We equip pipe shops. Each machine we order goes to a different customer's floor, beside roller stands and a welding set that are already there. A welder who joins pipes and flanges needs both hands at the torch while the seam passes under it, at a steady speed, in either direction.

We need a welding positioner with a chuck on a level axis. It grips one end of the work and turns it without end. The welder starts and stops it by foot, and sets speed and direction by hand from beside the work. After a stop, or if the power fails, the work must stay where it is. The welding current returns through the turning work and must not harm the machine. The air carries grinding dust and spatter. Customers rearrange their bays by crane, on one hook, and prefer not to drill the floor.

The maker is a small steel fabricator with a machine shop. Its lathe swings 450 mm, and no press tools are made for 25 machines a year.

| Need | Target or limit |
|---|---|
| Payload | 3,000 kg, centre of gravity 150 mm ahead of the chuck |
| Torque | 2,800 N m, also from rest |
| Speed | 0.1 to 1.75 rpm |
| Chuck | 500 mm, three-jaw, scroll |
| Pipe held | 60 to 400 mm outside |
| Axis height, set by the roller stands | 980 mm |
| Work that turns clear of the machine | 1,400 mm diameter |
| Welding current | 600 A, M12 cable lug |
| Supply | 230 V, one phase, 16 A socket |
| Floor space, loose cables aside | 900 mm wide, 1,000 mm deep |
| Mass | 650 kg at most |
| Standing | free on the floor at full torque |
| Stop circuits | EN 60204-1 |

**Design reasoning**

**1. Keep the load inside the feet**

The payload weighs 29.4 kN. The chuck face stands 160 mm ahead of the column wall, so the load hangs 310 mm ahead of it. A plain column without legs would tip: the load turns it forward with 29.4 × 0.31 = 9.1 kN m, and even 550 kg at mid-depth, 170 mm behind its front edge, resists with only 0.9. So two legs reach forward under the work. Their front feet are centred 407 mm ahead of the wall, 97 mm beyond the load.

The legs are S355 tube, 130 × 60 × 8, lying flat. Each front foot carries about 14 kN, and at full torque one of them up to 18. At the column's front corner that gives 18 kN × 407 mm / 49 cm³ = 150 MPa, of its 355. The legs' inner top edges lie 832 mm from the axis.

**2. Fold the column, and spread the spindle's moment**

A tube frame with panels would need many joints. Two shells of 6 mm S235, with two bends each, make front, sides, top, slope and door frame. About the middle of the side walls the load's moment is 29.4 × 0.48 = 14.1 kN m. The two walls alone, 340 mm deep, bear it at 61 MPa. A 25 mm doubler behind the front wall takes the moment from the spindle into side walls and roof.

**3. Build the spindle as a cartridge**

Bearing seats welded into the column would have to be bored after welding, and the column does not fit the lathe. Housing, bearings, seals and spindle therefore form a unit that is set on the bench and held by twelve M12.

Two 120 × 180 × 38 taper roller bearings stand back to back, with load centres 138 mm apart. The front one carries 29.4 × 461/138 = 98 kN. Half that spread would raise it to 167 kN. The C45 spindle sees 29.4 kN × 324 mm at the front bearing's shoulder: 56 MPa on 120 mm, reversing every turn. That corner has a ground 2 mm fillet, the largest that the bearing clears; its notch factor of about 2.5 gives 140, where C45 this thick endures some 190.

**4. Gear down in two places**

The work needs 2,800 N m × 0.183 rad/s = 513 W. A size 110 worm reducer straight on the spindle would see 2,800 N m against its 1,100. A spur pair of module 5, with 18 and 76 teeth, brings this down to 2,800/4.22/0.95 = 698 N m.

The bought reducer has 210 to 1, so the total is 887 to 1, and 1.75 rpm asks 1,552 rpm of the motor. The 1.1 kW motor gives 7.4 N m, the higher of two torque limits in the inverter; the lower, 2.2 N m, is for light work on a machine that stands free. At 7.4 N m and an estimated worm efficiency of 0.50 from rest, the chuck gets 3,020 N m. With 0.72 running, also an estimate, the reducer sees at most 1,085 of its 1,100 N m.

The pinion's mesh lies 40 mm from an outboard ball bearing and 42 mm from the reducer's face, so that bearing takes over half the tooth force.

**5. Locate both gears from one plate**

If the reducer hung on the column, welds would lie between the gears' axes. Instead an 18 mm ground plate sits on the hub of the bearing cover. Its second bore, 235 mm lower, takes the reducer and the pinion's bell. Nothing is adjusted.

Motor, reducer and plate weigh about 80 kg. Two 25 mm guide bars reach back toward the door, so a hoist sets the drive on them outside and it slides home. The 436 mm plate passes the 464 mm opening with 14 mm a side.

**6. Hold the work, and brake it on its way down**

The running worm is not self-locking. Full torque reaches the motor as at most 2,800/887 = 3.2 N m, and a spring-applied 16 N m brake holds it. Off-centre work drives the motor on its way down with about 290 W. The lower torque limit holds only while the motor drives, so it can brake such work with its full 7.4 N m. A braking resistor on the floor plate takes what the motor does not lose.

Stop buttons on machine and pendant open two channels of a safety relay. It cuts the inverter's safe-torque-off inputs, the contactor and the brake's supply.

**7. Buy the chuck**

The chuck comes complete. Its jaws close to 8 mm and open to 236 mm; reversed, and set one hole pitch out, they pass 400 mm. The key's 450 mm bar slides to one side for the last pull. The 494 mm adapter is too large for the lathe, so it is milled and ground.

**8. Lead 600 A past the bearings**

A bronze ring on the gear runs against two copper brushes. Each has 838 mm² of face, so they carry 600/1,676 = 0.36 A/mm². Two 50 mm² cables lead to an insulated M12 stud low on the right wall.

**9. Air, cables and grease**

A floor fan blows filtered air past inverter, motor and reducer and out by two screened holes behind the chuck. The slight pressure should keep dust out while it runs; for standstill the outlets need flaps, not in the model yet. The motor has its own fan, because it turns at only 89 rpm at 0.1 rpm. No cable crosses the turning joint. Door wires hang in a loop at the hinge side, and the welding cables run down the opposite wall. Two grease lines end behind ports in the gear guard.

**Making**

- Shells, door, guard and panels: laser and press brake, which need no tools of their own.
- Spindle, housing, cover and bell: turned; the bearing seats are ground, and so are the pilots of cover and bell.
- Gears: turned, hobbed, teeth hardened.
- Adapter and reducer plate: bores milled in one set-up, faces ground.
- Brush holders and stud bushes: turned from laminate, the holders' square pockets milled.

**Assembly**

1. Weld and paint the frame; fit feet, fan and resistor.
2. Build the cartridge and screw it in from the front.
3. Fit the electrical panel and guide bars; slide in the drive.
4. Screw on the gear, then fit pinion with bell, guard and brushes.
5. Screw the chuck to its adapter, hang both by an eye bolt, and screw them to the spindle through the chuck's bore.
6. Hang the door, wire and test; leave the torque limit at 2.2 N m.

For service, each brush comes out from behind the door after its lug and two screws. The gear comes off with the spindle in place.

**Check**

- Payload: to be tested. Spindle and legs have margin by the sums above; the bearings and frame welds need a load test. The jaws see 29.4 × 0.15 = 4.4 kN m; whether they hold it, the chuck's maker must say.
- Torque: to be tested, with the limit at 7.4 N m. The 8 % margin from rest hangs on the worm's efficiency, and so does the reducer's margin of about 1 % when running. At 0.85 the reducer would see 1,281 N m, so the maker's efficiency must be had before release, and limit or reducer changed to suit.
- Grip: missed on small smooth pipe. By estimate the jaws turn a 219 mm pipe with about 1,600 N m, and reach 2,800 at 400 mm. Off-centre work could then slip and swing down, so before release the chuck needs a driver that turns such pipe positively. Whether a lug tacked to the pipe can do it has to be worked out: customers must allow it, and a jaw must bear about 26 kN from the side on a 219 mm pipe. The model has no driver yet.
- Speed: 1.75 rpm by ratio; smoothness at 0.1 rpm, without an encoder, to be tested.
- Control: met, by pedal for start and stop, by pendant for speed and direction.
- Chuck: met, 500 mm.
- Pipe held: met, 8 mm to beyond 400 mm.
- Axis height: met, 980 mm.
- Turning clearance: met, 1,660 mm against 1,400 over the legs with the pedal moved off.
- Welding current: to be tested for heating at 600 A, and for current straying through the bearings, which nothing insulates from the earthed frame.
- Supply: 230 V, one phase, is met; 16 A is not shown. The input currents of inverter and power supply have to be added up.
- Floor space: met, 790 × 892 mm of 900 × 1,000.
- Mass: met, about 550 kg of 650, on a 700 kg eye bolt.
- Standing free: missed with less than 1,250 kg in the chuck. Its own weight resists about 1,530 N m, and each kilogram in the chuck adds 2.9. Full torque needs some 440 kg in the chuck, or anchors through the foot brackets. Wider feet would cure it but exceed the floor space. Running, the reducer's 1,085 N m become 4,350 at the chuck, which would take some 970 kg, or 1,250 if the worm's efficiency reached 0.85. Lest jammed work tip the machine, the inverter leaves the works limited to 2.2 N m. That gives the chuck 900 N m from rest and 1,300 running, or 1,530 at the higher efficiency, with no margin left, so the limit must then come down. A code on the keypad raises the limit to 7.4 N m, for anchored feet or at least 1,250 kg hanging in the chuck; nothing on the machine checks that weight, so an interlock has to be worked out. Work that catches on a stand can also push the machine up: 700 mm from the axis, 1,300 N m then tip it with about 1,850. Work that can catch so needs the anchors at either limit. For other work the buyer must still choose between wider feet and anchors.
- Stop circuits: to be tested with a fault in each channel. The reset button is blue, because a red one could be taken for a stop.

design.py (build123d, millimetres) builds the pieces and their assembly, and ends with product, the parts list, where each made piece names the folder of its shop programs. Its other words: bodies: what moves as one, the first standing still; joins: how the copies of a body hold; joints: a tree, each at 0 in the pose drawn; holds_by: the pair that keeps a setting, or hand, or load; loose: taken away before the rest moves; flexible: thin and springy; couples: gears, screws, belts and cables; cables: drawn only; order: each copy with the way it comes from, and how far; show: about six seconds of the product at work; comes_out: pulls right out; yearly: how many are made in a year; spec: the ratings, loads, sizes and flows of such a product; turn: leaves its place by turning; drives: what moves each axis; tools: tool points with their payload; unit: two parts of one bought reducer or screw. Part 1 of 4:

FILE: design.py
"""Pipe welding positioner, 3,000 kg, 2,800 N m, 0.1 to 1.75 rpm, with a 500 mm three-jaw scroll chuck."""

from math import acos, atan, cos, degrees, dist, hypot, pi, radians, sin, tan

from build123d import *


# ---- Column and legs; y = 0 is the front wall
AXIS_Z = 980
COLUMN_W, COLUMN_D, COLUMN_TOP, SLOPE = 530, 340, 1200, 100
WALL, WALL_BEND = 6, 8
INSIDE_W = COLUMN_W - 2 * WALL
LEG_W, LEG_H, LEG_WALL, LEG_CORNER = 130, 60, 8, 10  # the wall bears the column's front corner, 30 kN at the rated load
LEG_X, LEG_TIP, LEG_END = 265, -442, 425
LEG_L = LEG_END - LEG_TIP
LEG_MITRE, LEG_NOSE = 38, 18
FOOT_D, FOOT_H, FOOT_X = 80, 100, 295
FOOT_BORE, FOOT_FLOOR = 25, 19
BRACKET_T, BRACKET_W, BRACKET_IN, BRACKET_OUT, BRACKET_CORNER = 12, 86, 85, 100, 16
BRACKET_Y, BRACKET_SHIFT, BRACKET_PAD = (-345, 335), 62, 88
BRACKET_HOLES, BRACKET_HOLE = [(66, BRACKET_SHIFT + s * 24) for s in (-1, 1)], 14
LEG_Z = FOOT_H + BRACKET_T
LEG_TOP = LEG_Z + LEG_H
BETWEEN_LEGS = 2 * LEG_X - LEG_W
OPENING_W, OPENING_Z, OPENING_CORNER = 464, (190, 1065), 15
FLOOR_Z, FLOOR_T, FLOOR_FAN_X, AIR_FILTER_W, AIR_FILTER_H = LEG_Z + 2, 10, -90, 180, 20  # the air's only way in
RESISTOR_AT, RESISTOR_SIZE, RESISTOR_BODY_L, RESISTOR_FOOT, RESISTOR_HOLES = (90, 125), (165, 60, 30), 135, 2, [(-75, 0), (75, 0)]  # the floor plate takes its heat
RESISTOR_LEAD = (-18, 15)  # across and above its base
OUTLETS, OUTLET_D = [(-197, 0), (197, 0)], 88  # it leaves behind the chuck
SCREEN_W, SCREEN_T, SCREEN_HOLES = 92, 3, [(x, y) for x in (-41.25, 41.25) for y in (-41.25, 41.25)]
DOUBLER_T, DOUBLER_DOWN, DOUBLER_EDGE, DOUBLER_SEAT = 25, 270, 6, 1
DOUBLER_NOTCH, DOUBLER_RELIEF_D, DOUBLER_RELIEF = 140, 210, 3  # room for the reducer's front spigot and flange
DOUBLER_CLAMPS = [(x, y) for x in (-210, 210) for y in (-130, 130)]  # holes that hold it on the mill's table
EYE_Y, EYE_TURN = 95, 110
BOSS_D, BOSS_H = 60, 25
HOOK_X, HOOK_Y, HOOK_W, HOOK_T, HOOK_L, HOOK_H, HOOK_HOLE_Y = 240, 95, 35, 5, 155, 57, 25
HOOK_AT, SPARE_HOOK_AT = [(s * HOOK_X, HOOK_Y + HOOK_HOLE_Y) for s in (1, -1)]  # the hook goes on either side
WELD_NUT_PILOT = 12.5  # DIN 929 M10
HOLDER_D, HOLDER_WALL, HOLDER_L, HOLDER_Y, HOLDER_Z = 35, 2.5, 115, 185, 1055
REEL_Y, REEL_Z, REEL_D, REEL_W, REEL_DRUM, REEL_HUB, REEL_WIRE, REEL_SPOKES = 155, 830, 300, 100, 184, 50.5, 4, 8
REEL_PIN_D, REEL_PIN_L, REEL_WASHER_D, REEL_WASHER_T = 50, 100, 70, 5
RETURN_Y, RETURN_Z, RETURN_OUT, RETURN_L = 162, 311, 45, 90
STOP_BOX, STOP_SCREWS, STOP_ENTRY = 68, [(-20, -24), (20, 24)], 12

# ---- Door; places on it are across, as seen from behind, and above the floor
DOOR_W, DOOR_Z, DOOR_X, DOOR_T, DOOR_RIM, DOOR_GAP = 502, (180, 1090), 5, 2, 16, 4
DOOR_Y = COLUMN_D + DOOR_GAP + DOOR_RIM
HINGE_D, HINGE_L, HINGE_LAND, HINGE_PIN, HINGE_Z = 16, 100, 1.5, 9, (462, 985)
HINGE_X, HINGE_Y = DOOR_X - DOOR_W / 2 - HINGE_D / 2 - HINGE_LAND, COLUMN_D + HINGE_D / 2 + HINGE_LAND
LOCKS_AT, LOCK_REACH = [(-192, 400), (-192, 980)], 45
KEYPAD_AT, KEYPAD_SCREWS, KEYPAD_PORT = (0, 910), [(0, -55), (0, 55)], 30
SELECTOR_AT, LAMP_AT, BUTTON_AT, BUTTON_HOLE = (0, 777), (-170, 780), (170, 780), 22.5
MAIN_AT, MAIN_SCREWS, MAIN_PORT = (0, 692), [(-24, -24), (24, 24)], 12
LEGEND_SIZE, LEGEND_UP = (40, 13, 1), 35
MULTI_AT, MULTI_SCREWS, MULTI_PORT = (0, 348), [(x, y) for x in (-41.5, 41.5) for y in (-16, 16)], (65, 36)  # EN 175301-801, size 10 B
PEDAL_PLUG_AT, GLAND_AT, GLAND_HOLE = (165, 255), (-165, 255), 16.5  # M16 gland
RATING_AT, RATING_SIZE = (172, 1042), (105, 68, 0.5)
DOOR_EARTH_AT, FRAME_EARTH_AT, STUD_FLANGE = (200, 640), (165, 235), 0.8
DOOR_LOOM_AT, WALL_LOOM_AT, LOOM_STUDS, LOOM_FOOT, LOOM_GAP = (125, 510), (220, 530), (-60, 60), 3, 10
LANES, LANE_PITCH, CLIP_RISE = 10, 9, 6

# ---- Spindle and bearings, placed along y: a cartridge that is built on the bench and screwed into the doubler
BEARING_BORE, BEARING_D, BEARING_W, CUP_W = 120, 180, 38, 29  # ISO 355, 32024 X
FRONT_CONE_Y, REAR_CONE_Y = 14, 150
SEAT_FILLET = 2  # the largest that the front cone's corner clears: the spindle's bending peaks there, and reverses with every turn
HOUSING_D, HOUSING_Y, HOUSING_MOUTH, HOUSING_WAIST = 228, (-16, 170), 184, 165
HOUSING_FLAT, HOUSING_FLAT_Y = 103, 30  # its underside is milled flat over the reducer
FLANGE_D, FLANGE_Y, FLANGE_PCD, FLANGE_SINK, REGISTER_D = 290, WALL + DOUBLER_SEAT, 260, 12.5, 230
PIN_D, PIN_IN, PIN_L, PIN_ANGLES, PIN_SLIP = 10, 15, 35, (255, 195), 10.5  # the pins only clock what the pilots centre
PILOT_PLAY = 0.04  # H7/g6
GREASE_Y, GREASE_ANGLES, NIPPLES_AT, UNION_L = 82, (0, 180), [(185, -105), (-185, -105)], 16
FRONT_SEAL, REAR_SEAL = (180, 210, 15), (105, 130, 12)  # DIN 3760 seats; both lips point outward, so fresh grease drives the old through the bearings and out under them
REAR_COVER_T, REAR_COVER_LIP, REAR_COVER_HUB, REAR_PCD = 10, 4, 150, 205
COLLAR_Y, COLLAR_T, COLLAR_THREAD, SHOULDER_D, NOSE_D, NOSE_L = -20, 32, 21, 132, 80, 20
NOSE_PCD, NOSE_DOWEL, DOWEL_IN, DOWEL_OUT = 150, 16, 20, 15
NOSE_SCREWS = [a for a in range(0, 360, 30) if a % 120]  # between the jaws
DOWEL_SLOT = (NOSE_DOWEL + 4, NOSE_DOWEL + 0.05)  # radial, so that the nose alone centres the adapter
NUT_THREAD, NUT_PITCH, NUT_D, NUT_T, TAB_WASHER_T, TAB_W, TAB_DEPTH = 120, 2, 155, 20, 2, 14, 5.5  # DIN 981 KM24
THREAD_Y, THREAD_END, SPINDLE_END, RELIEF_W = REAR_CONE_Y - 3, 173, 206, 4.15
GEAR_Y, GEAR_W, GEAR_WEB, GEAR_RIM_D, GEAR_BORE, GEAR_BEVEL = 200, 45, 20, 336, 32, 5
GEAR_RECESS = SPINDLE_END - GEAR_Y  # so short that the gear, drawn off it, is still 7 clear of the slope
GEAR_PCD, GEAR_SCREWS, GEAR_THREAD = 75, (0, 45, 135, 180, 225, 315), 31
GEAR_HOLES, GEAR_HOLE, GEAR_HOLE_PCD = 8, 50, 272
GEAR_KEY = (20, 12, 90, 6)  # DIN 6885, across the spindle's end: width, height, length, depth in the gear
MODULE, GEAR_TEETH, PINION_TEETH, BACKLASH = 5, 76, 18, 0.15
CENTRES = MODULE * (GEAR_TEETH + PINION_TEETH) / 2
PINION_Z, PINION_AT = AXIS_Z - CENTRES, (0, -CENTRES)
PINION_Y, PINION_W, PINION_NECK, PINION_SHAFT, PINION_TAIL_Y = 197, 51, 56, 42, 58
PINION_KEY, PINION_KEY_Y = (12, 8, 110, 5), 120  # DIN 6885
OUTBOARD, OUTBOARD_Y, OUTBOARD_SHOULDERS, PINION_END = (40, 80, 18), 253, (49, 70), 277  # ISO 15, 6208
SHAFT_CLIP, BORE_CLIP = (37.5, 1.85, 1.75, 4.4), (83.5, 2.65, 2.5, 7)  # DIN 471 and 472: the groove's diameter and width, the ring's thickness and breadth
CLIP_Y = OUTBOARD_Y + OUTBOARD[2]
BELL_D, BELL_WALL, BELL_FLANGE_D, BELL_FLANGE_T, BELL_PILOT_L, BELL_SHOULDER_Y, BELL_HUB_D, BELL_END, BELL_WINDOW = 138, 12, 190, 14, 5.5, 263, 104, 279, 36

# ---- Geared motor and what carries it
PLATE_Y, PLATE_T, PLATE_W, PLATE_SPAN, PLATE_ROUND, PLATE_FORK = HOUSING_Y[1] + REAR_COVER_T, 18, 436, (-262, 70), 100, 100
PLATE_BACK, PLATE_SINK, PLATE_SCREWS = PLATE_Y + PLATE_T, 10.5, [a for a in range(150, 391, 30) if a != 270]  # none over the reducer
PLATE_LEAD_IN, SLING_HOLE, SLING_HOLES = 2, 30, [(-160, 30), (160, 30)]  # a hoist hangs the drive on the guide bars by these holes
GUIDES_AT, GUIDE_D, GUIDE_Y, GUIDE_SPOT = [(-190, -CENTRES), (190, -CENTRES)], 25, WALL + DOUBLER_T - DOUBLER_RELIEF, 30
GUIDE_STUD, GUIDE_STUD_L, GUIDE_RELIEF_D, GUIDE_TIP_D, GUIDE_TIP_L, GUIDE_THREAD, TOMMY_HOLE, TOMMY_AT = 16, 20, 13, 17, 15, 14, 10, 35
RUNNER_D, RUNNER_BORE, RUNNER_SEAT, RUNNER_L = 35, 27, 32, 145  # tubes that slide on the bars, so loosely that the plate's pilot alone places the drive
REDUCER_SPIGOT, REDUCER_SPIGOT_L, REDUCER_PCD, REDUCER_FLANGE, SLEEVE_D, SLEEVE_OUT = 130, 3.5, 165, 200, 65, 3.5  # NMRV 110 pattern
REDUCER_X, REDUCER_Z, REDUCER_BOX_W, REDUCER_W = (-127.5, 167.5), (-125, 127.5), 144, 148  # its case, from the output axis; the width over the flanges
WORM_X, WORM_R, WORM_RATIO, HELICAL_CENTRES, HELICAL_RATIO, INPUT_DOWN = 110, 23, 30, 63, 7, 215
WORM_Y = PLATE_Y - REDUCER_W / 2
MOTOR_AT = (WORM_X, WORM_Y + HELICAL_CENTRES, PINION_Z - INPUT_DOWN)
MOTOR_FLANGE, MOTOR_PCD, MOTOR_SPIGOT, MOTOR_SHAFT, MOTOR_SHAFT_L = 200, 165, 130, 24, 50  # IEC 90S B5
MOTOR_FLANGE_T, MOTOR_D, MOTOR_L, MOTOR_COWL_L, MOTOR_SKIRT_L, SPINDLE_RPM = 12, 174, 210, 75, 35, 1.75
FAN_W, FAN_T, FAN_BORE, FAN_HOLES = 119, 25, 114, [(x, y) for x in (-52.5, 52.5) for y in (-52.5, 52.5)]
SHEET_BEND = 2
GUARD_T, GUARD_W, GUARD_GAP, GUARD_SPAN, GREASE_PORT = 3, PLATE_W, 3, (-345, PLATE_SPAN[1]), 22
STANDOFF_L, STANDOFFS_AT = 90, [(-200, 55), (200, 55)]
GUARD_H, GUARD_SCREWS = STANDOFF_L + GUARD_T, STANDOFFS_AT + GUIDES_AT
GUARD_Y, GUIDE_L = PLATE_BACK + GUARD_H, PLATE_BACK + STANDOFF_L - GUIDE_Y

# ---- Welding current return: brushes in the gear guard, behind the door, run in copper paste on a ring on the gear
RING_D, RING_T, RING_PCD = (108, 214), 8, 128
CONTACT_Y = GEAR_Y + GEAR_WEB + RING_T
BRUSH_X, BRUSH_W, BRUSH_PLAY, BRUSH_CORNER, BRUSH_L, BRUSH_TAIL, BRUSH_THREAD_L, BRUSH_WEAR = 90, 30, 0.3, 8.5, 40, 77, 36, 12
CUP_D, CUP_L, CUP_FLANGE_D, CUP_FLANGE_T, CUP_FLOOR, CUP_SCREW_R, CLINCH_HOLE = 44, 58, 75, 15, 9, 30, 8.7
SPRING_D, SPRING_WIRE, SPRING_COILS, SPRING_FREE = 24, 2.2, 6, 55  # 100 N on a new brush, 55 on a worn one
SPRING_L = GUARD_Y + CUP_FLANGE_T - CUP_FLOOR - CONTACT_Y - BRUSH_L
SPRING_SEAT = SPRING_D - 2 * SPRING_WIRE - 0.2
LUG_T, TERMINAL_NUT_T, WASHER_T = 4, 10.8, 2.5
LUG_Y = GUARD_Y + CUP_FLANGE_T + BRUSH_WEAR + TERMINAL_NUT_T
BUSH_D, BUSH_T, BUSH_HOLE, BUSH_L = 30, 4, 18, 2.7
BUSH_SEAT = BUSH_T + WASHER_T

# ---- Chuck, bought complete; z = 0 is its face, and the first jaw lies along x
CHUCK_Y, CHUCK_D, CHUCK_BORE, CHUCK_T, CHUCK_TURN = -160, 500, 200, 115, 30
JAW_ANGLES, SOCKET_ANGLES = (0, 120, 240), (60, 180, 300)
RECESS_D, RECESS, CHUCK_PCD, CHUCK_BOLT_ANGLES = 420, 5, 458, range(30, 360, 60)  # DIN 6350 plain back
ADAPTER_D, ADAPTER_SPIGOT, ADAPTER_FIT = 494, 4.5, RECESS_D - 0.15  # f7 in the chuck's recess
ADAPTER_T, ADAPTER_SINK, ADAPTER_SPOT = COLLAR_Y - CHUCK_Y - CHUCK_T, 9.5, 2
ADAPTER_CLAMPS = [(260, 6), (390, 4)]  # two circles of holes that hold it on the mill's table in turn
RIM_LINE_Z, RIM_LINE_W, RIM_LINE_DEPTH = -106, 1.5, 1
LIFT_ANGLES, LIFT_Z = [a - 22 for a in JAW_ANGLES], -33  # M16 in the rim, for an eye bolt
BADGE_D, BADGE_DEPTH, BADGE_R, BADGE_ANGLE = 30, 1, 190, 175
JAW_W, RIB_GAP, RIB_Z, JAW_PLAY = 50, 34, (-22, -10), 0.1
SCROLL_R, SCROLL_Z, RIDGE_H, RIDGE_W = (122, 203), (-55, -35), 9, 9
SPIRAL_PITCH, SPIRAL_START, SPIRAL_STEP, SPIRAL_ARCS = 20, 128, 30, 42
SLOT_FLOOR = SCROLL_Z[1] - RIDGE_H
CAVITY_R, CAVITY_Z, HUB_Z = (SCROLL_R[0] - 0.05, SCROLL_R[1] + 0.5), SCROLL_Z[1] + 0.2, -98
BEVEL_Z, BEVEL_R, BEVEL_MODULE, BEVEL_TEETH, CROWN_TEETH = -78, (170, 198), 4, 10, 99
BEVEL_PRESSURE, BEVEL_ADDENDUM, BEVEL_BACKLASH, BEVEL_FLANK_R = 30, 3.4, 0.4, 17.6
BEVEL_PITCH_R = BEVEL_MODULE * BEVEL_TEETH / 2
JOURNAL_D, JOURNAL_R, STEM_D, PILOT_D, PILOT_R, BEVEL_NECK = 48, (205, 248), 22, 16, 107, 28
KEEPER_W, KEEPER_DEPTH = 8, 4
SQUARE, SQUARE_DEPTH, SQUARE_CORNER = 19, 22, 3.2
LID_Z, LID_T, LID_LIP, LID_NOTCH, LID_SCREW_R = RECESS + 0.5 - CHUCK_T, 6.5, 12, 26, 111
OILER_Z, OILER_SINK_D, OILER_SINK = -39, 16, 12
JAW_R, JAW_NOSE, JAW_TRAVEL = 48, 12, (-44, 70)
MASTER_X, MASTER_TOP, TOOTH_W, TOOTH_H, JAW_TEETH = (4, 196), 8, 10.6, 8, 8
TONGUE_W, TONGUE_H, TENON_W, TENON_H, JAW_SCREW_PITCH = 12.7, 3, 19.05, 6, 76.2  # ANSI B5.8 tongue and groove
JAW_SCREWS = [27 + k * JAW_SCREW_PITCH for k in range(3)]
TENONS = [x + JAW_SCREW_PITCH / 2 for x in JAW_SCREWS[:2]]
JAW_THREAD_L, JAW_HOLE, JAW_SINK_D, JAW_SINK = 31, 22, 32, 22
JAW_STEPS, JAW_CROWN = [(57, 84), (132, 58)], 60  # outer end and height of each step; radius of its riser
SERRATION_W, SERRATION_DEPTH, SERRATION_Z = 2, 1.5, ((64, 70, 76), (28, 38, 48))
CROSS_CUTS, TREAD_CUTS = ((-2, 2), (-15, -5, 5, 15)), (46, 51, 64, 72, 80, 125)  # along the nose and the risers; across the steps
KEY_D, KEY_L, KEY_SQUARE_L, KEY_ROOT, KEY_TIP, KEY_HEAD_D, KEY_HEAD_L, KEY_TURN = 25, 150, 26, 1, 1.5, 32, 45, -24
KEY_BAR_D, KEY_BAR_L, KEY_BAR_DOWN = 20, 450, 20  # the bar slides through the head, for the last pull on one end
STOP_WIRE, STOP_GROOVE_R, STOP_RING_AT = 2, 1.1, KEY_BAR_L / 2 - 6  # DIN 7993 A20
PLUNGER_L, PLUNGER_BALL, PLUNGER_OUT = 16, 4.5, 0.8
KEY_R = JOURNAL_R[1] - SQUARE_DEPTH

# ---- Electrical panel; places on it are as seen from behind
PANEL_X, PANEL_Z, PANEL_W, PANEL_H, PANEL_T, POST_D, POST_L = -115, 395, 230, 430, 4, 20, 40
PANEL_Y = WALL + POST_L + PANEL_T
POSTS_AT = [(-100, -190), (-100, 90), (100, -190), (100, 200)]
ROOF_W, ROOF_OUT, ROOF_RELIEF = 111, 45, 4  # it keeps drips off the card
RAIL_V, RAIL_L, RAIL_H, RAIL_SCREWS = -135, 196, 7.5, (-85, 85)  # EN 60715, 35 mm
DUCT_V, DUCT_L, DUCT_W, DUCT_H = -52, 200, 40, 60
TERMINALS, BREAKER, CONTACTOR, SAFETY, SUPPLY = (82, 30, 40, 48, 4), (45, 36, 50, 74, 2), (0, 45, 66, 90, 4), (-36, 22.5, 80, 110, 4), (-73, 40, 92, 110, 5)  # place, width, shoulder, depth, poles
INVERTER_AT, INVERTER_SCREWS, INVERTER_POLES, INVERTER_PITCH = (50, 90), [(0, -92), (0, 92)], 9, 10
FILTER_AT, FILTER_SCREWS = (-50, 42), [(0, -50), (0, 50)]
CARD_AT, CARD_SIZE, CARD_LIFT = (-56, 150), (100, 90, 1.6), 10
CARD_HOLES = [(u, v) for u in (-45, 45) for v in (-40, 40)]
CARD_PLUGS = {
    "supply": (-33, -38), "motor": (-17, -38), "contactor": (6, -38), "stop": (29, -38), "pendant": (-19, 38), "door": (11.5, 38), "pedal": (31, 38), "inverter": (44, 0), "safety": (-44, 0),
}
PANEL_EARTH_AT = (60, -200)
PANEL_M4 = [
    *[(u, v) for u in RAIL_SCREWS for v in (RAIL_V, DUCT_V)],
    *[(INVERTER_AT[0] + u, INVERTER_AT[1] + v) for u, v in INVERTER_SCREWS],
    *[(FILTER_AT[0] + u, FILTER_AT[1] + v) for u, v in FILTER_SCREWS],
]
PANEL_M3 = [(CARD_AT[0] + u, CARD_AT[1] + v) for u, v in CARD_HOLES]

# ---- Pendant, pedal and mains plug, where they lie
PENDANT_AT, PENDANT_SIZE = (-168, 54, COLUMN_TOP), (225, 76, 72)
PENDANT_FACE, PENDANT_WELL, PENDANT_KNOCKOUT, BUTTON_PITCH = (150, 42), 6, (36, 32), 50
PENDANT_SCREWS, PENDANT_SINK = [(x, y) for x in (-92, 92) for y in (-20, 20)], 8
PEDAL_AT, PEDAL_PIVOT, PEDAL_SWING = (LEG_X, -345, LEG_TOP), (0, 112, 30), 7
PEDAL_SCREW_AT, PEDAL_GLAND_AT, PEDAL_BLOCK_H = (0, 142, 92), (0, 232.5, 22), 40
PLUG_AT = (40, 600, 19)

PITCH = {3: 0.5, 4: 0.7, 6: 1, 8: 1.25, 10: 1.5, 12: 1.75, 16: 2, 20: 2.5}
CORE = {3: 2.5, 4: 3.3, 6: 5, 8: 6.8, 10: 8.5, 12: 10.2, 16: 14, 20: 17.5}
CLEAR = {3: 3.4, 4: 4.5, 6: 6.6, 8: 9, 10: 11, 12: 13.5, 16: 17.5}
COUNTERBORE, COUNTERSINK = {10: 18, 12: 20, 16: 26}, {6: 13.6, 8: 18}
UP, DOWN, FLIP = (Align.CENTER, Align.CENTER, Align.MIN), (Align.CENTER, Align.CENTER, Align.MAX), Rot(180, 0, 0)


# ---- Features that many pieces share
def polar(r, angle):
    return r * cos(radians(angle)), r * sin(radians(angle))


def ring(diameter, angles, z=0):
    return [(*polar(diameter / 2, a), z) for a in angles]


def spaced(count, start=0):
    return [start + k * 360 / count for k in range(count)]


def shifted(at, places):
    return [(at[0] + u, at[1] + v) for u, v in places]


def from_below(places):
    return [Pos(p) * FLIP for p in places]


def radial(angle, r, z):
    """A plane on a round piece whose normal points outward."""
    return Plane((*polar(r, angle), z), x_dir=(0, 0, 1), z_dir=(*polar(1, angle), 0))


def chamfered(corners):
    """The outline through corners (r, z); a third number chamfers that corner."""
    points = []
    for before, corner, after in zip([corners[-1], *corners], corners, [*corners[1:], corners[0]]):
        if len(corner) == 2:
            points.append(corner)
            continue
        for other in (before, after):
            share = corner[2] / dist(corner[:2], other[:2])
            points.append((corner[0] + (other[0] - corner[0]) * share, corner[1] + (other[1] - corner[1]) * share))
    return points


def half_section(corners):
    with BuildSketch(Plane.XZ) as sketch:
        Polygon(*chamfered(corners), align=None)
    return sketch.sketch


def sink(d, depth):
    Cylinder(d / 2, depth, align=DOWN, mode=Mode.SUBTRACT)


def drill_depth(d, depth):
    return depth + 2 * PITCH[d]


def blind_thread(d, depth):
    sink(d, depth)
    sink(CORE[d], drill_depth(d, depth))


def counterbored(d, depth, thickness):
    sink(CLEAR[d], thickness)
    sink(COUNTERBORE[d], depth)


def countersunk(d, thickness):
    CounterSinkHole(CLEAR[d] / 2, COUNTERSINK[d] / 2, thickness, 90)


def pilot_bore(d, top, bottom, lead_in=1):
    """A through bore with a lead-in at both ends."""
    with Locations((0, 0, top)):
        sink(d, top - bottom)
        Cone(d / 2, d / 2 + lead_in, lead_in, align=DOWN, mode=Mode.SUBTRACT)
    with Locations((0, 0, bottom)):
        Cone(d / 2 + lead_in, d / 2, lead_in, align=UP, mode=Mode.SUBTRACT)


def ring_groove(inside, outside, start, width):
    revolve(half_section([(inside / 2, start), (outside / 2, start), (outside / 2, start + width), (inside / 2, start + width)]), Axis.Z, mode=Mode.SUBTRACT)


def hexagon(flats, z, height):
    with BuildPart() as bar:
        with BuildSketch(Plane.XY.offset(z)):
            RegularPolygon(flats / 2, 6, major_radius=False)
        extrude(amount=height)
        edge = min(0.075 * flats, 0.3 * height)
        revolve(half_section([(0, z), (0.59 * flats, z, edge), (0.59 * flats, z + height, edge), (0, z + height)]), Axis.Z, mode=Mode.INTERSECT)
    return bar.part


def involute(r, module, teeth, pressure, backlash):
    """Half the angle that a tooth takes at radius r."""
    pitch_r, angle = module * teeth / 2, radians(pressure)
    here = acos(min(1, pitch_r * cos(angle) / r))
    return degrees((pi * module / 2 - backlash) / (2 * pitch_r) + tan(angle) - angle - tan(here) + here)


def tip_r(teeth):
    return MODULE * (teeth / 2 + 1)


def root_fillet(teeth):
    """What the hob's rounded corner leaves of a gap on +x, from the root up to the involute."""
    pitch_r, corner, slope = MODULE * teeth / 2, 0.2 * MODULE, tan(radians(20))
    depth = 1.25 * MODULE - corner
    aside = (pi * MODULE / 2 + BACKLASH) / 2 - depth * slope - corner / cos(radians(20))
    points = []
    for roll in [depth / slope * (k / 6) ** 1.5 for k in range(7)]:
        grown = 1 + corner / hypot(roll, depth)
        along, out = roll * grown, pitch_r - depth * grown
        points.append(polar(hypot(along, out), degrees((aside - roll) / pitch_r + atan(along / out))))
    return points


def spur_gaps(teeth, z):
    """The gaps of a spur gear that has a tooth on +x."""
    foot, half = root_fillet(teeth), 180 / teeth
    root, start = hypot(*foot[0]), hypot(*foot[-1])
    radii = [start + (tip_r(teeth) + 1 - start) * (k / 6) ** 1.5 for k in range(1, 7)]
    flank = [foot[-1], *[polar(r, half - involute(r, MODULE, teeth, 20, BACKLASH)) for r in radii]]
    with BuildSketch() as gap:
        with BuildLine():
            Spline(*foot)
            Spline(*flank)
            mirror(about=Plane.XZ)
            ThreePointArc(foot[0], (root, 0), (foot[0][0], -foot[0][1]))
            Line(flank[-1], (flank[-1][0], -flank[-1][1]))
        make_face()
    with BuildSketch(Plane.XY.offset(z)) as gaps:
        with PolarLocations(0, teeth, half):
            add(gap.sketch)
    return gaps.sketch


def keyseat(key, shaft_d, z, angle=0):
    """The floor of a seat for a round-ended key in a shaft along z."""
    with BuildSketch(Plane((*polar(shaft_d / 2 - key[3], angle), z), x_dir=(0, 0, 1), z_dir=(*polar(1, angle), 0))) as seat:
        SlotOverall(key[2], key[0])
    return seat.sketch


def keyway_top(key, shaft_d):
    return shaft_d / 2 - key[3] + key[1] + 0.4


def strip(points, thickness, radius, plane):
    """The section of bent sheet: its outer face runs through points, and the metal lies to their left."""
    ways = [(Vector(b) - Vector(a)).normalized() for a, b in zip(points, points[1:])]
    lefts = [Vector(-w.Y, w.X) for w in ways]
    mitres = [lefts[0], *((a + b) / (1 + a.dot(b)) for a, b in zip(lefts, lefts[1:])), lefts[-1]]
    inner = [Vector(p) + m * thickness for p, m in zip(points, mitres)]
    with BuildSketch(plane) as section:
        Polygon(*points, *[(p.X, p.Y) for p in reversed(inner)], align=None)
        for k in range(1, len(points) - 1):
            left_turn = ways[k - 1].cross(ways[k]).Z > 0
            for corner, outer in ((Vector(points[k]), left_turn), (inner[k], not left_turn)):
                fillet(section.vertices().sort_by_distance(corner)[0], radius + thickness * outer)
    return section.sketch


# ---- Frame
SIDE_LINE = [(COLUMN_D, LEG_Z), (COLUMN_D, COLUMN_TOP - SLOPE), (COLUMN_D - SLOPE, COLUMN_TOP), (WALL, COLUMN_TOP)]
ON_SLOPE = Plane((0, COLUMN_D - SLOPE / 2, COLUMN_TOP - SLOPE / 2), x_dir=(-1, 0, 0), z_dir=(0, 1, 1))
SCREEN_SCREWS = [p for at in OUTLETS for p in shifted(at, SCREEN_HOLES)]
FLANGE_HOLES, FLANGE_PIN = [polar(FLANGE_PCD / 2, a) for a in spaced(12)], polar(FLANGE_PCD / 2, PIN_ANGLES[0])


def make_front_shell():
    half = COLUMN_W / 2
    with BuildPart() as shell:
        extrude(strip([(-half, COLUMN_D), (-half, 0), (half, 0), (half, COLUMN_D)], WALL, WALL_BEND, Plane.XY), COLUMN_TOP, dir=(0, 0, 1))
        with BuildSketch(Plane.YZ) as side:
            Polygon((-1, LEG_Z), *SIDE_LINE[:3], (-1, COLUMN_TOP), align=None)
            fillet([v for v in side.vertices() if v.X > 0 and v.Y > LEG_Z + 1], WALL + WALL_BEND)
        extrude(amount=COLUMN_W, both=True, mode=Mode.INTERSECT)
        with Locations((-LEG_X, 0, LEG_TOP), (LEG_X, 0, LEG_TOP)):
            Box(LEG_W, 3 * COLUMN_D, LEG_TOP, align=DOWN, mode=Mode.SUBTRACT)
        with BuildSketch(Plane((0, 0, AXIS_Z), x_dir=(1, 0, 0), z_dir=(0, -1, 0))):
            Circle(FLANGE_D / 2 + 1.5)
            with Locations(OUTLETS):
                Circle(OUTLET_D / 2)
            with Locations(SCREEN_SCREWS):
                Circle(4 / 2)
        extrude(amount=-WALL, mode=Mode.SUBTRACT)
        with BuildSketch(Plane.YZ.offset(half)):
            with Locations((RETURN_Y, RETURN_Z)):
                Circle(BUSH_HOLE / 2)
        extrude(amount=-WALL, mode=Mode.SUBTRACT)
    return shell.part


def make_rear_shell():
    """Top, slope and door frame, folded from one plate."""
    with BuildPart() as shell:
        extrude(strip(SIDE_LINE, WALL, WALL_BEND, Plane.YZ), INSIDE_W / 2, both=True)
        fillet(shell.edges().filter_by(Axis.Z).group_by(Axis.Y)[0], WALL_BEND)
        with Locations((-LEG_X, COLUMN_D, LEG_TOP), (LEG_X, COLUMN_D, LEG_TOP)):
            Box(LEG_W, 4 * WALL, LEG_TOP, align=DOWN, mode=Mode.SUBTRACT)
        with BuildSketch(Plane.XZ.offset(-COLUMN_D)):
            with Locations((0, sum(OPENING_Z) / 2)):
                RectangleRounded(OPENING_W, OPENING_Z[1] - OPENING_Z[0], OPENING_CORNER)
        extrude(amount=WALL, mode=Mode.SUBTRACT)
        with Locations((0, EYE_Y, COLUMN_TOP)):
            sink(CLEAR[16], WALL)
        with Locations((*HOOK_AT, COLUMN_TOP), (*SPARE_HOOK_AT, COLUMN_TOP)):
            sink(WELD_NUT_PILOT, WALL)
        with Locations(ON_SLOPE):
            sink(STOP_ENTRY, WALL)
            with Locations(STOP_SCREWS):
                sink(4, WALL)
    return shell.part


def make_leg():
    """Along x, from its mitred tip."""
    with BuildPart() as leg:
        with BuildSketch(Plane.YZ):
            RectangleRounded(LEG_W, LEG_H, LEG_CORNER)
            RectangleRounded(LEG_W - 2 * LEG_WALL, LEG_H - 2 * LEG_WALL, LEG_CORNER - LEG_WALL, mode=Mode.SUBTRACT)
        extrude(amount=LEG_L)
        with BuildSketch(Plane.XZ):
            Polygon((0, LEG_NOSE - LEG_H / 2), ((LEG_H - LEG_NOSE) * tan(radians(LEG_MITRE)), LEG_H / 2), (0, LEG_H / 2), align=None)
        extrude(amount=LEG_W, both=True, mode=Mode.SUBTRACT)
    return leg.part


def make_foot_bracket():
    """A pad for the foot, and a tab with two holes for anchors or rail wheels."""
    with BuildPart() as bracket:
        with BuildSketch() as plan:
            with Locations(((BRACKET_OUT - BRACKET_IN) / 2, BRACKET_SHIFT)):
                RectangleRounded(BRACKET_IN + BRACKET_OUT, BRACKET_W, BRACKET_CORNER)
            Circle(BRACKET_PAD / 2)
            fillet(plan.vertices().filter_by(lambda v: abs(dist((v.X, v.Y), (0, 0)) - BRACKET_PAD / 2) < 0.01 and v.Y > 1), BRACKET_T / 2)
            with Locations(BRACKET_HOLES):
                Circle(BRACKET_HOLE / 2, mode=Mode.SUBTRACT)
            Circle(10 / 2, mode=Mode.SUBTRACT)
        extrude(amount=BRACKET_T / 2, both=True)
    return bracket.part


FOOT = [(FOOT_BORE / 2, 0, 1), (FOOT_D / 2, 0, 2), (FOOT_D / 2, FOOT_H, 1), (CLEAR[10] / 2, FOOT_H), (CLEAR[10] / 2, FOOT_H - FOOT_FLOOR), (FOOT_BORE / 2, FOOT_H - FOOT_FLOOR)]


def make_foot():
    with BuildPart() as foot:
        revolve(half_section(FOOT), Axis.Z)
    return foot.part


FLOOR_FAN_HOLES, RESISTOR_SCREWS = shifted((FLOOR_FAN_X, 0), FAN_HOLES), shifted(RESISTOR_AT, RESISTOR_HOLES)


def make_floor_plate():
    """Shut but for the fan, which keeps the column under filtered air"""
    with BuildPart() as floor:
        with BuildSketch():
            Rectangle(BETWEEN_LEGS, COLUMN_D - 2 * WALL)
            with Locations((FLOOR_FAN_X, 0)):
                Circle(FAN_BORE / 2, mode=Mode.SUBTRACT)
        extrude(amount=FLOOR_T)
        with Locations([(*p, FLOOR_T) for p in FLOOR_FAN_HOLES]):
            sink(CLEAR[4], FLOOR_T)
        with Locations([(*p, FLOOR_T) for p in RESISTOR_SCREWS]):
            sink(4, FLOOR_T)
    return floor.part


DOUBLER_UP, FLANGE_SEAT_D = COLUMN_TOP - WALL - AXIS_Z, FLANGE_D + 1


def doubler_plan(bore):
    with BuildSketch() as plan:
        with Locations((0, (DOUBLER_UP - DOUBLER_DOWN) / 2)):
            Rectangle(INSIDE_W, DOUBLER_UP + DOUBLER_DOWN)
        Circle(bore / 2, mode=Mode.SUBTRACT)
        with Locations(OUTLETS):
            Circle(OUTLET_D / 2, mode=Mode.SUBTRACT)
        with Locations(PINION_AT):
            Circle(DOUBLER_NOTCH / 2, mode=Mode.SUBTRACT)
            Rectangle(DOUBLER_NOTCH, DOUBLER_NOTCH, align=(Align.CENTER, Align.MAX), mode=Mode.SUBTRACT)
    return plan.sketch


def make_doubler():
    """It takes the spindle's moment into the side walls and the roof, and carries the drive's guide bars"""
    with BuildPart() as plate:
        extrude(doubler_plan(REGISTER_D), -DOUBLER_T)
        chamfer(plate.edges().filter_by(Axis.Y).group_by(Axis.Z)[-1].sort_by(SortBy.LENGTH)[-2:], DOUBLER_EDGE)  # clear of the wall's bends
        sink(FLANGE_SEAT_D, DOUBLER_SEAT)
        with Locations((0, 0, -DOUBLER_SEAT)):
            Cone(REGISTER_D / 2, REGISTER_D / 2 + 1, 1, align=DOWN, mode=Mode.SUBTRACT)
        with Locations(FLANGE_HOLES):
            sink(12, DOUBLER_T)
        with Locations(FLANGE_PIN):
            sink(PIN_D, DOUBLER_SEAT + PIN_IN + 1)
        with Locations(DOUBLER_CLAMPS):
            sink(CLEAR[6], DOUBLER_T)
        with Locations(from_below([(*PINION_AT, -DOUBLER_T)])):
            sink(DOUBLER_RELIEF_D, DOUBLER_RELIEF)
        with Locations(from_below([(*p, -DOUBLER_T) for p in GUIDES_AT])):
            sink(GUIDE_SPOT, DOUBLER_RELIEF)
            sink(GUIDE_STUD, DOUBLER_T)
    return plate.part


CUP_SEATS, CUP_SEAT_D, CUP_SEAT_START = (FRONT_CONE_Y + BEARING_W, REAR_CONE_Y - BEARING_W), BEARING_D - 0.05, FRONT_CONE_Y + 4  # P7
REGISTER_FIT, REGISTER_END = REGISTER_D - 0.2, WALL + DOUBLER_T + 2  # an easy fit: the drive takes its place from the housing, not from the column
REAR_COVER_HOLES, REAR_COVER_THREAD = [polar(REAR_PCD / 2, a) for a in spaced(4, 45)], 14
PLATE_HOLES, PLATE_THREAD, PLATE_PIN = [polar(REAR_PCD / 2, a) for a in PLATE_SCREWS], 20, polar(REAR_PCD / 2, PIN_ANGLES[1])


def housing_section(stock=0):
    seat, register, front, rear, (nose, end) = CUP_SEAT_D / 2 - stock, REGISTER_FIT / 2, CUP_SEATS[0] - stock, CUP_SEATS[1] + stock, HOUSING_Y
    return [
        (FRONT_SEAL[1] / 2, nose, 1), (FLANGE_D / 2, nose, 1), (FLANGE_D / 2, FLANGE_Y, 0.5), (register, FLANGE_Y), (register, REGISTER_END), (HOUSING_D / 2, REGISTER_END + 3),
        (HOUSING_D / 2, end + stock, 1 + stock), (seat, end + stock, 1 + 2 * stock), (seat, rear), (HOUSING_WAIST / 2, rear), (HOUSING_WAIST / 2, front), (seat, front),
        (seat, CUP_SEAT_START + stock), (HOUSING_MOUTH / 2, CUP_SEAT_START - 2), (HOUSING_MOUTH / 2, nose + FRONT_SEAL[2]), (FRONT_SEAL[1] / 2, nose + FRONT_SEAL[2]),
    ]


def flat_over_reducer(start):
    with Locations((0, -HOUSING_FLAT, start)):
        Box(HOUSING_D, HOUSING_D, HOUSING_D, align=(Align.CENTER, Align.MAX, Align.MIN), mode=Mode.SUBTRACT)


def make_bearing_housing():
    """Nothing is welded to it, so its seats stay as they are ground"""
    with BuildPart() as housing:
        revolve(half_section(housing_section()), Axis.Z)
        flat_over_reducer(HOUSING_FLAT_Y)
        with Locations(from_below([(*p, HOUSING_Y[0]) for p in FLANGE_HOLES])):
            counterbored(12, FLANGE_SINK, FLANGE_Y - HOUSING_Y[0])
        with Locations((-FLANGE_PIN[0], FLANGE_PIN[1], FLANGE_Y)):
            sink(PIN_SLIP, FLANGE_Y - HOUSING_Y[0])
        with Locations((0, 0, HOUSING_Y[1])):
            with Locations(REAR_COVER_HOLES):
                blind_thread(8, REAR_COVER_THREAD)
            with Locations(PLATE_HOLES):
                blind_thread(10, PLATE_THREAD)
            with Locations(PLATE_PIN):
                sink(PIN_D, PIN_IN + 1)
        for angle in GREASE_ANGLES:
            with Locations(radial(angle, HOUSING_D / 2, GREASE_Y)):
                sink(8, 10)
                sink(7, (HOUSING_D - HOUSING_WAIST) / 2 + 1)
    return housing.part


BOSS = [(8, 0), (BOSS_D / 2, 0, 0.5), (BOSS_D / 2, BOSS_H, 1), (8, BOSS_H)]
POST, POST_THREAD = [(0, 0), (POST_D / 2, 0, 0.5), (POST_D / 2, POST_L, 0.5), (0, POST_L)], 14
REEL_PIN, REEL_PIN_THREAD = [(0, 0), (REEL_PIN_D / 2, 0, 5), (REEL_PIN_D / 2, REEL_PIN_L, 1), (0, REEL_PIN_L)], 24


def make_lifting_boss():
    with BuildPart() as boss:
        revolve(half_section(BOSS), Axis.Z)
    return boss.part


def make_panel_post():
    with BuildPart() as post:
        revolve(half_section(POST), Axis.Z)
        with Locations((0, 0, POST_L)):
            blind_thread(6, POST_THREAD)
    return post.part


def make_reel_pin():
    with BuildPart() as pin:
        revolve(half_section(REEL_PIN), Axis.Z)
        with Locations((0, 0, REEL_PIN_L)):
            blind_thread(12, REEL_PIN_THREAD)
    return pin.part


def make_reel_washer():
    with BuildPart() as washer:
        Cylinder(REEL_WASHER_D / 2, REEL_WASHER_T, align=UP)
        Hole(CLEAR[12] / 2)
    return washer.part


def make_key_holder():
    with BuildPart() as tube:
        Cylinder(HOLDER_D / 2, HOLDER_L, align=UP)
        Hole(HOLDER_D / 2 - HOLDER_WALL)
    return tube.part


def make_cable_hook():
    with BuildPart() as hook:
        extrude(strip([(0, 0), (HOOK_L, 0), (HOOK_L, HOOK_H)], HOOK_T, HOOK_T, Plane.YZ), HOOK_W / 2, both=True)
        fillet(hook.edges().filter_by(Axis.Y).group_by(Axis.Z)[-1] + hook.edges().filter_by(Axis.Z).group_by(Axis.Y)[0], HOOK_T)
        with Locations((0, HOOK_HOLE_Y, HOOK_T)):
            sink(CLEAR[10], HOOK_T)
    return hook.part


# ---- Door
def door_cutouts():
    with BuildSketch() as holes:
        with Locations(SELECTOR_AT, LAMP_AT, BUTTON_AT, PEDAL_PLUG_AT):
            Circle(BUTTON_HOLE / 2)
        with Locations(LOCKS_AT):
            SlotOverall(BUTTON_HOLE, 20.2)
        for at, d in ((KEYPAD_AT, KEYPAD_PORT), (MAIN_AT, MAIN_PORT), (GLAND_AT, GLAND_HOLE)):
            with Locations(at):
                Circle(d / 2)
        with Locations(shifted(KEYPAD_AT, KEYPAD_SCREWS) + shifted(MAIN_AT, MAIN_SCREWS) + shifted(MULTI_AT, MULTI_SCREWS)):
            Circle(CLEAR[4] / 2)
        with Locations(MULTI_AT):
            RectangleRounded(*MULTI_PORT, 1)
    return holes.sketch


def make_door():
    """The slits at the rim's corners are left open"""
    half, (low, high), zone = DOOR_W / 2, DOOR_Z, DOOR_T + SHEET_BEND
    with BuildPart() as door:
        across = strip([(half, -DOOR_RIM), (half, 0), (-half, 0), (-half, -DOOR_RIM)], DOOR_T, SHEET_BEND, Plane.XZ.offset(-(low + high) / 2))
        extrude(across, (high - low) / 2 - zone, both=True)
        extrude(strip([(high, -DOOR_RIM), (high, 0), (low, 0), (low, -DOOR_RIM)], DOOR_T, SHEET_BEND, Plane.YZ), half - zone, both=True)
        extrude(door_cutouts(), DOOR_T, both=True, mode=Mode.SUBTRACT)
    return door.part


def make_rating_plate():
    with BuildPart() as plate:
        with BuildSketch():
            RectangleRounded(*RATING_SIZE[:2], 3)
        extrude(amount=RATING_SIZE[2])
    return plate.part


# ---- Spindle, gears and their covers; z is the frame's y
TAB_SEAT = (TAB_W, 0, 2 * (THREAD_END - THREAD_Y + TAB_W / 2), TAB_DEPTH)
CROSS_SEAT = (GEAR_KEY[0], 0, GEAR_KEY[2] + 2, GEAR_KEY[1] - GEAR_KEY[3] + 0.4)
RELIEF_D, END_D = NUT_THREAD - 1.5 * NUT_PITCH, REAR_SEAL[0] - 0.02  # h6: the seal's land and the gear's pilot
SEAT_D, SEAT_END, SLIDE_D = BEARING_BORE + 0.04, FRONT_CONE_Y + BEARING_W + 2, BEARING_BORE - 0.02  # n5 for the front cone; g5 for the rear one, which the nut moves


def spindle_section(stock=0):
    nose, (land, seat, slide, end) = (NOSE_D - PILOT_PLAY) / 2, (d / 2 + stock for d in (FRONT_SEAL[0], SEAT_D, SLIDE_D, END_D))
    return [
        (0, COLLAR_Y - NOSE_L), (nose, COLLAR_Y - NOSE_L, 1), (nose, COLLAR_Y), (land, COLLAR_Y, 1.5 + stock), (land, COLLAR_Y + COLLAR_T, 1.5 + stock),
        (SHOULDER_D / 2, COLLAR_Y + COLLAR_T), (SHOULDER_D / 2, FRONT_CONE_Y + stock), (seat, FRONT_CONE_Y + stock), (seat, SEAT_END), (slide, SEAT_END + 2),
        (slide, THREAD_Y + 1), (NUT_THREAD / 2, THREAD_Y + 2), (NUT_THREAD / 2, THREAD_END, 1.5), (end, THREAD_END, 1 - stock), (end, SPINDLE_END, 1 + stock), (0, SPINDLE_END),
    ]


def cross_seat(key, z):
    """A seat for a round-ended key across an end face."""
    with BuildSketch(Plane.XY.offset(z)) as seat:
        SlotOverall(key[2], key[0], rotation=90)
    return seat.sketch


def make_spindle():
    with BuildPart() as spindle:
        revolve(half_section(spindle_section()), Axis.Z)
        fillet(spindle.edges().sort_by_distance((SEAT_D / 2, 0, FRONT_CONE_Y)).filter_by(GeomType.CIRCLE)[0], SEAT_FILLET)
        ring_groove(RELIEF_D, SHOULDER_D, THREAD_Y, RELIEF_W)
        extrude(keyseat(TAB_SEAT, NUT_THREAD, THREAD_END), TAB_W, mode=Mode.SUBTRACT)
        extrude(cross_seat(CROSS_SEAT, SPINDLE_END), -CROSS_SEAT[3], mode=Mode.SUBTRACT)
        with Locations(ring(GEAR_PCD, GEAR_SCREWS, SPINDLE_END)):
            blind_thread(16, GEAR_THREAD)
        with Locations(from_below(ring(NOSE_PCD, NOSE_SCREWS, COLLAR_Y))):  # blind, so that no hole passes the seal by
            blind_thread(16, COLLAR_THREAD)
        with Locations(from_below([(NOSE_PCD / 2, 0, COLLAR_Y)])):
            sink(NOSE_DOWEL, DOWEL_IN + 1)
    return spindle.part


REAR_PILOT, REAR_HUB, NUT_ROOM, REAR_COVER_END = CUP_SEAT_D - PILOT_PLAY, REAR_COVER_HUB - PILOT_PLAY, NUT_D + 13, REAR_COVER_T + PLATE_T - 0.5

def rear_cover_section(stock=0):
    pilot, hub, seat, lip, floor = REAR_PILOT / 2 + stock, REAR_HUB / 2 + stock, REAR_SEAL[1] / 2 - stock, REAR_SEAL[0] / 2 + 4, REAR_COVER_END - REAR_SEAL[2]
    return [
        (NUT_ROOM / 2, -REAR_COVER_LIP, 0.5), (pilot, -REAR_COVER_LIP, 0.5 + stock), (pilot, 0), (HOUSING_D / 2, 0, 0.5), (HOUSING_D / 2, REAR_COVER_T, 0.5), (hub, REAR_COVER_T),
        (hub, REAR_COVER_END, PLATE_LEAD_IN + stock), (seat, REAR_COVER_END, 1 + stock), (seat, floor), (lip, floor), (lip, REAR_COVER_T / 2), (NUT_ROOM / 2, REAR_COVER_T / 2),
    ]


def make_rear_cover():
    """It sits in the rear cup's seat, and its hub centres the reducer plate on the spindle"""
    with BuildPart() as cover:
        revolve(half_section(rear_cover_section()), Axis.Z)
        flat_over_reducer(-REAR_COVER_LIP)
        with Locations((0, 0, REAR_COVER_T)):
            with Locations(REAR_COVER_HOLES):
                countersunk(8, REAR_COVER_T)
            with Locations(PLATE_HOLES):
                sink(CLEAR[10], REAR_COVER_T)
            with Locations(PLATE_PIN):
                sink(PIN_SLIP, REAR_COVER_T)
    return cover.part


RING_HOLES = [polar(RING_PCD / 2, a) for a in spaced(6, 30)]


def gear_section(stock=0):
    recess, tip = REAR_SEAL[0] / 2 - stock, tip_r(GEAR_TEETH)
    return [
        (recess, 0, 1 + stock), (tip, 0, 1), (tip, GEAR_W, GEAR_BEVEL), (GEAR_RIM_D / 2, GEAR_W, 1), (GEAR_RIM_D / 2, GEAR_WEB, 4), (GEAR_BORE / 2, GEAR_WEB), (GEAR_BORE / 2, GEAR_RECESS), (recess, GEAR_RECESS),
    ]


def make_spur_gear():
    """A dish that is screwed to the spindle's end, light enough to be lifted onto it by hand"""
    with BuildPart() as gear:
        revolve(half_section(gear_section()), Axis.Z)
        extrude(spur_gaps(GEAR_TEETH, 0), GEAR_W, dir=(0, 0, 1), mode=Mode.SUBTRACT)
        extrude(cross_seat(GEAR_KEY, GEAR_RECESS), GEAR_KEY[3], mode=Mode.SUBTRACT)
        with Locations((0, 0, GEAR_WEB)):
            with Locations(ring(GEAR_HOLE_PCD, spaced(GEAR_HOLES))):  # hand holds
                sink(GEAR_HOLE, GEAR_WEB)
            with Locations(ring(GEAR_PCD, GEAR_SCREWS)):
                sink(CLEAR[16], GEAR_WEB)
            with Locations(RING_HOLES):
                sink(6, GEAR_WEB)
    return gear.part


PINION_FIT, OUTBOARD_FIT, PINION_NECK_Y = PINION_SHAFT - 0.02, OUTBOARD[0] + 0.015, PLATE_Y + SLEEVE_OUT + 1  # h6 and k6


def pinion_section(stock=0):
    shaft, journal, tip, shoulder = PINION_FIT / 2 + stock, OUTBOARD_FIT / 2 + stock, tip_r(PINION_TEETH), OUTBOARD_SHOULDERS[0] / 2
    return [
        (0, PINION_TAIL_Y), (shaft, PINION_TAIL_Y, 1 + stock), (shaft, PINION_NECK_Y, 1 - stock), (PINION_NECK / 2, PINION_NECK_Y, 0.5), (PINION_NECK / 2, PINION_Y, 1),
        (tip, PINION_Y, 1), (tip, PINION_Y + PINION_W, 1), (shoulder, PINION_Y + PINION_W, 1), (shoulder, OUTBOARD_Y), (journal, OUTBOARD_Y), (journal, PINION_END, 1 + stock), (0, PINION_END),
    ]


def make_pinion_shaft():
    """The reducer's hollow shaft carries its shank, and the bell's bearing its other end"""
    with BuildPart() as pinion:
        revolve(half_section(pinion_section()), Axis.Z)
        ring_groove(SHAFT_CLIP[0], PINION_NECK, CLIP_Y, SHAFT_CLIP[1])
        extrude(spur_gaps(PINION_TEETH, PINION_Y), PINION_W, dir=(0, 0, 1), mode=Mode.SUBTRACT)
        extrude(keyseat(PINION_KEY, PINION_SHAFT, PINION_KEY_Y), PINION_KEY[1], mode=Mode.SUBTRACT)
    return pinion.part


REDUCER_HOLES, BELL_HOLES = ([polar(REDUCER_PCD / 2, a) for a in angles] for angles in (spaced(8, 22.5), range(180, 361, 45)))
BELL_FIT, BELL_Y, BELL_WINDOW_END = REDUCER_SPIGOT - PILOT_PLAY, PLATE_BACK - BELL_PILOT_L, PINION_Y + PINION_W


def bell_section(stock=0):
    pilot, seat, room, flange, lip = BELL_FIT / 2 + stock, OUTBOARD[1] / 2 - stock, BELL_D / 2 - BELL_WALL, PLATE_BACK + BELL_FLANGE_T, OUTBOARD_SHOULDERS[1] / 2
    return [
        (room, BELL_Y, 0.5), (pilot, BELL_Y, 0.5 + stock), (pilot, PLATE_BACK), (BELL_FLANGE_D / 2, PLATE_BACK, 0.5), (BELL_FLANGE_D / 2, flange, 1), (BELL_D / 2, flange, 2), (BELL_D / 2, BELL_SHOULDER_Y, 3),
        (BELL_HUB_D / 2, BELL_SHOULDER_Y, 2), (BELL_HUB_D / 2, BELL_END, 1), (seat, BELL_END, 1 + stock), (seat, OUTBOARD_Y), (lip, OUTBOARD_Y), (lip, BELL_WINDOW_END + 2), (room, BELL_WINDOW_END + 2),
    ]


def make_pinion_bell():
    """It shares the reducer's bore in the plate, and takes over half the tooth force off the reducer"""
    with BuildPart() as bell:
        revolve(half_section(bell_section()), Axis.Z)
        ring_groove(OUTBOARD_SHOULDERS[1], BORE_CLIP[0], CLIP_Y, BORE_CLIP[1])
        with Locations((0, BELL_WINDOW, BELL_WINDOW_END)):  # the window for the gear
            Box(BELL_FLANGE_D, BELL_FLANGE_D, BELL_END, align=(Align.CENTER, Align.MIN, Align.MAX), mode=Mode.SUBTRACT)
        with Locations([(*p, PLATE_BACK + BELL_FLANGE_T) for p in BELL_HOLES]):
            sink(CLEAR[10], BELL_FLANGE_T)
    return bell.part


PLATE_BORES = [((0, 0), REAR_COVER_HUB, PLATE_LEAD_IN), (PINION_AT, REDUCER_SPIGOT, 0.5)]  # place, diameter, lead-in


def reducer_plate_plan(stock=0):
    half, (low, high) = PLATE_W / 2, PLATE_SPAN
    with BuildSketch() as plan:
        with BuildLine():
            nose = CenterArc(PINION_AT, PLATE_ROUND, 235, 70)
            Polyline(nose @ 1, (half, low), (half, high), (-half, high), (-half, low), nose @ 0)
        make_face()
        fillet(plan.vertices().filter_by(lambda v: v.Y > low - 1), 10)
        Rectangle(PLATE_FORK, PLATE_W, align=(Align.CENTER, Align.MIN), mode=Mode.SUBTRACT)  # open on top, to pass the door opening
        for at, d, _ in PLATE_BORES:
            with Locations(at):
                Circle(d / 2 - stock, mode=Mode.SUBTRACT)
        with Locations(SLING_HOLES):
            Circle(SLING_HOLE / 2, mode=Mode.SUBTRACT)
    return plan.sketch


def make_reducer_plate():
    """Its two bores set the gears' centres, and its ground faces keep them parallel"""
    with BuildPart() as plate:
        extrude(reducer_plate_plan(), PLATE_T, dir=(0, 0, -1))
        for at, d, lead_in in PLATE_BORES + [(at, RUNNER_SEAT, 0.5) for at in GUIDES_AT]:
            with Locations(at):
                pilot_bore(d, 0, -PLATE_T, lead_in)
        with Locations(PLATE_HOLES + shifted(PINION_AT, REDUCER_HOLES)):
            counterbored(10, PLATE_SINK, PLATE_T)
        for d, places in ((10, shifted(PINION_AT, BELL_HOLES)), (PIN_SLIP, [PLATE_PIN]), (8, NIPPLES_AT), (6, STANDOFFS_AT)):
            with Locations(places):
                sink(d, PLATE_T)
    return plate.part


GUIDE_BAR = [
    (0, -GUIDE_STUD_L), (GUIDE_STUD / 2, -GUIDE_STUD_L, 1.5), (GUIDE_STUD / 2, 0), (GUIDE_D / 2, 0, 0.5), (GUIDE_D / 2, GUIDE_L - GUIDE_TIP_L), (GUIDE_TIP_D / 2, GUIDE_L), (0, GUIDE_L),
]
RUNNER_FIT, RUNNER_END = RUNNER_SEAT + 0.06, PLATE_T - 0.5  # s6
GUIDE_TUBE = [
    (RUNNER_BORE / 2, -RUNNER_L, 2), (RUNNER_D / 2, -RUNNER_L, 0.5), (RUNNER_D / 2, 0), (RUNNER_FIT / 2, 0), (RUNNER_FIT / 2, RUNNER_END, 1), (RUNNER_BORE / 2, RUNNER_END, 0.5),
]


def make_guide_bar():
    """Two of them carry the drive from the door opening to its pilot, and their ends then hold the guard"""
    with BuildPart() as bar:
        revolve(half_section(GUIDE_BAR), Axis.Z)
        ring_groove(GUIDE_RELIEF_D, GUIDE_D, -RELIEF_W, RELIEF_W)
        with Locations((0, 0, GUIDE_L)):
            blind_thread(6, GUIDE_THREAD)
        with Locations(radial(0, GUIDE_D / 2, GUIDE_L - TOMMY_AT)):
            sink(TOMMY_HOLE, GUIDE_D)
    return bar.part


def make_guide_tube():
    """Pressed into the reducer plate, it reaches forward past the drive's centre of gravity"""
    with BuildPart() as tube:
        revolve(half_section(GUIDE_TUBE), Axis.Z)
    return tube.part


BRUSHES_AT, CUP_HOLES = [(-BRUSH_X, 0), (BRUSH_X, 0)], [(-CUP_SCREW_R, 0), (CUP_SCREW_R, 0)]
CUP_SCREWS = [p for at in BRUSHES_AT for p in shifted(at, CUP_HOLES)]


def make_gear_guard():
    """It closes round both gears from behind, from the sides and from below, carries the brushes, and draws straight out of the door"""
    half, (low, high), zone = GUARD_W / 2, GUARD_SPAN, 2 * GUARD_T
    with BuildPart() as guard:
        sides = strip([(half, GUARD_GAP), (half, GUARD_H), (-half, GUARD_H), (-half, GUARD_GAP)], GUARD_T, GUARD_T, Plane.XZ.offset(-high))
        extrude(sides, high - low - zone, dir=(0, -1, 0))
        extrude(strip([(high, GUARD_H), (low, GUARD_H), (low, GUARD_GAP)], GUARD_T, GUARD_T, Plane.YZ), half - zone, both=True)
        for d, places in ((CLEAR[6], GUARD_SCREWS), (GREASE_PORT, NIPPLES_AT), (CUP_D + 0.5, BRUSHES_AT), (CLINCH_HOLE, CUP_SCREWS)):
            with Locations([(*p, GUARD_H) for p in places]):
                sink(d, GUARD_T)
    return guard.part


# ---- Welding current return
BRUSH_BAR, POCKET_DEPTH = 40, CUP_L + CUP_FLANGE_T - CUP_FLOOR
BRUSH = [(0, 0), (BRUSH_BAR / 2 - 1, 0), (BRUSH_BAR / 2 - 1, BRUSH_L), (SPRING_SEAT / 2, BRUSH_L), (SPRING_SEAT / 2, BRUSH_L + 8, 1), (6, BRUSH_L + 8),
         (6, BRUSH_L + BRUSH_TAIL, 1.2), (0, BRUSH_L + BRUSH_TAIL)]
BRUSH_HOLDER = [
    (CLEAR[12] / 2, -CUP_L), (CUP_D / 2, -CUP_L, 1), (CUP_D / 2, 0), (CUP_FLANGE_D / 2, 0, 0.5), (CUP_FLANGE_D / 2, CUP_FLANGE_T, 1), (CLEAR[12] / 2, CUP_FLANGE_T),
]
STUD_BUSH = [(6.25, -BUSH_L), (BUSH_HOLE / 2 - 0.2, -BUSH_L, 0.5), (BUSH_HOLE / 2 - 0.2, 0), (BUSH_D / 2, 0), (BUSH_D / 2, BUSH_T), (6.25, BUSH_T)]


def make_stud_bush():
    """One from each side keeps the return stud off the wall."""
    with BuildPart() as bush:
        revolve(half_section(STUD_BUSH), Axis.Z)
    return bush.part


def make_contact_ring():
    with BuildPart() as track:
        Cylinder(RING_D[1] / 2, RING_T, align=DOWN)
        sink(RING_D[0], RING_T)
        with Locations(RING_HOLES):
            countersunk(6, RING_T)
    return track.part


def brush_plan(play=0):
    with BuildSketch() as plan:
        RectangleRounded(BRUSH_W + play, BRUSH_W + play, BRUSH_CORNER)
    return plan.sketch
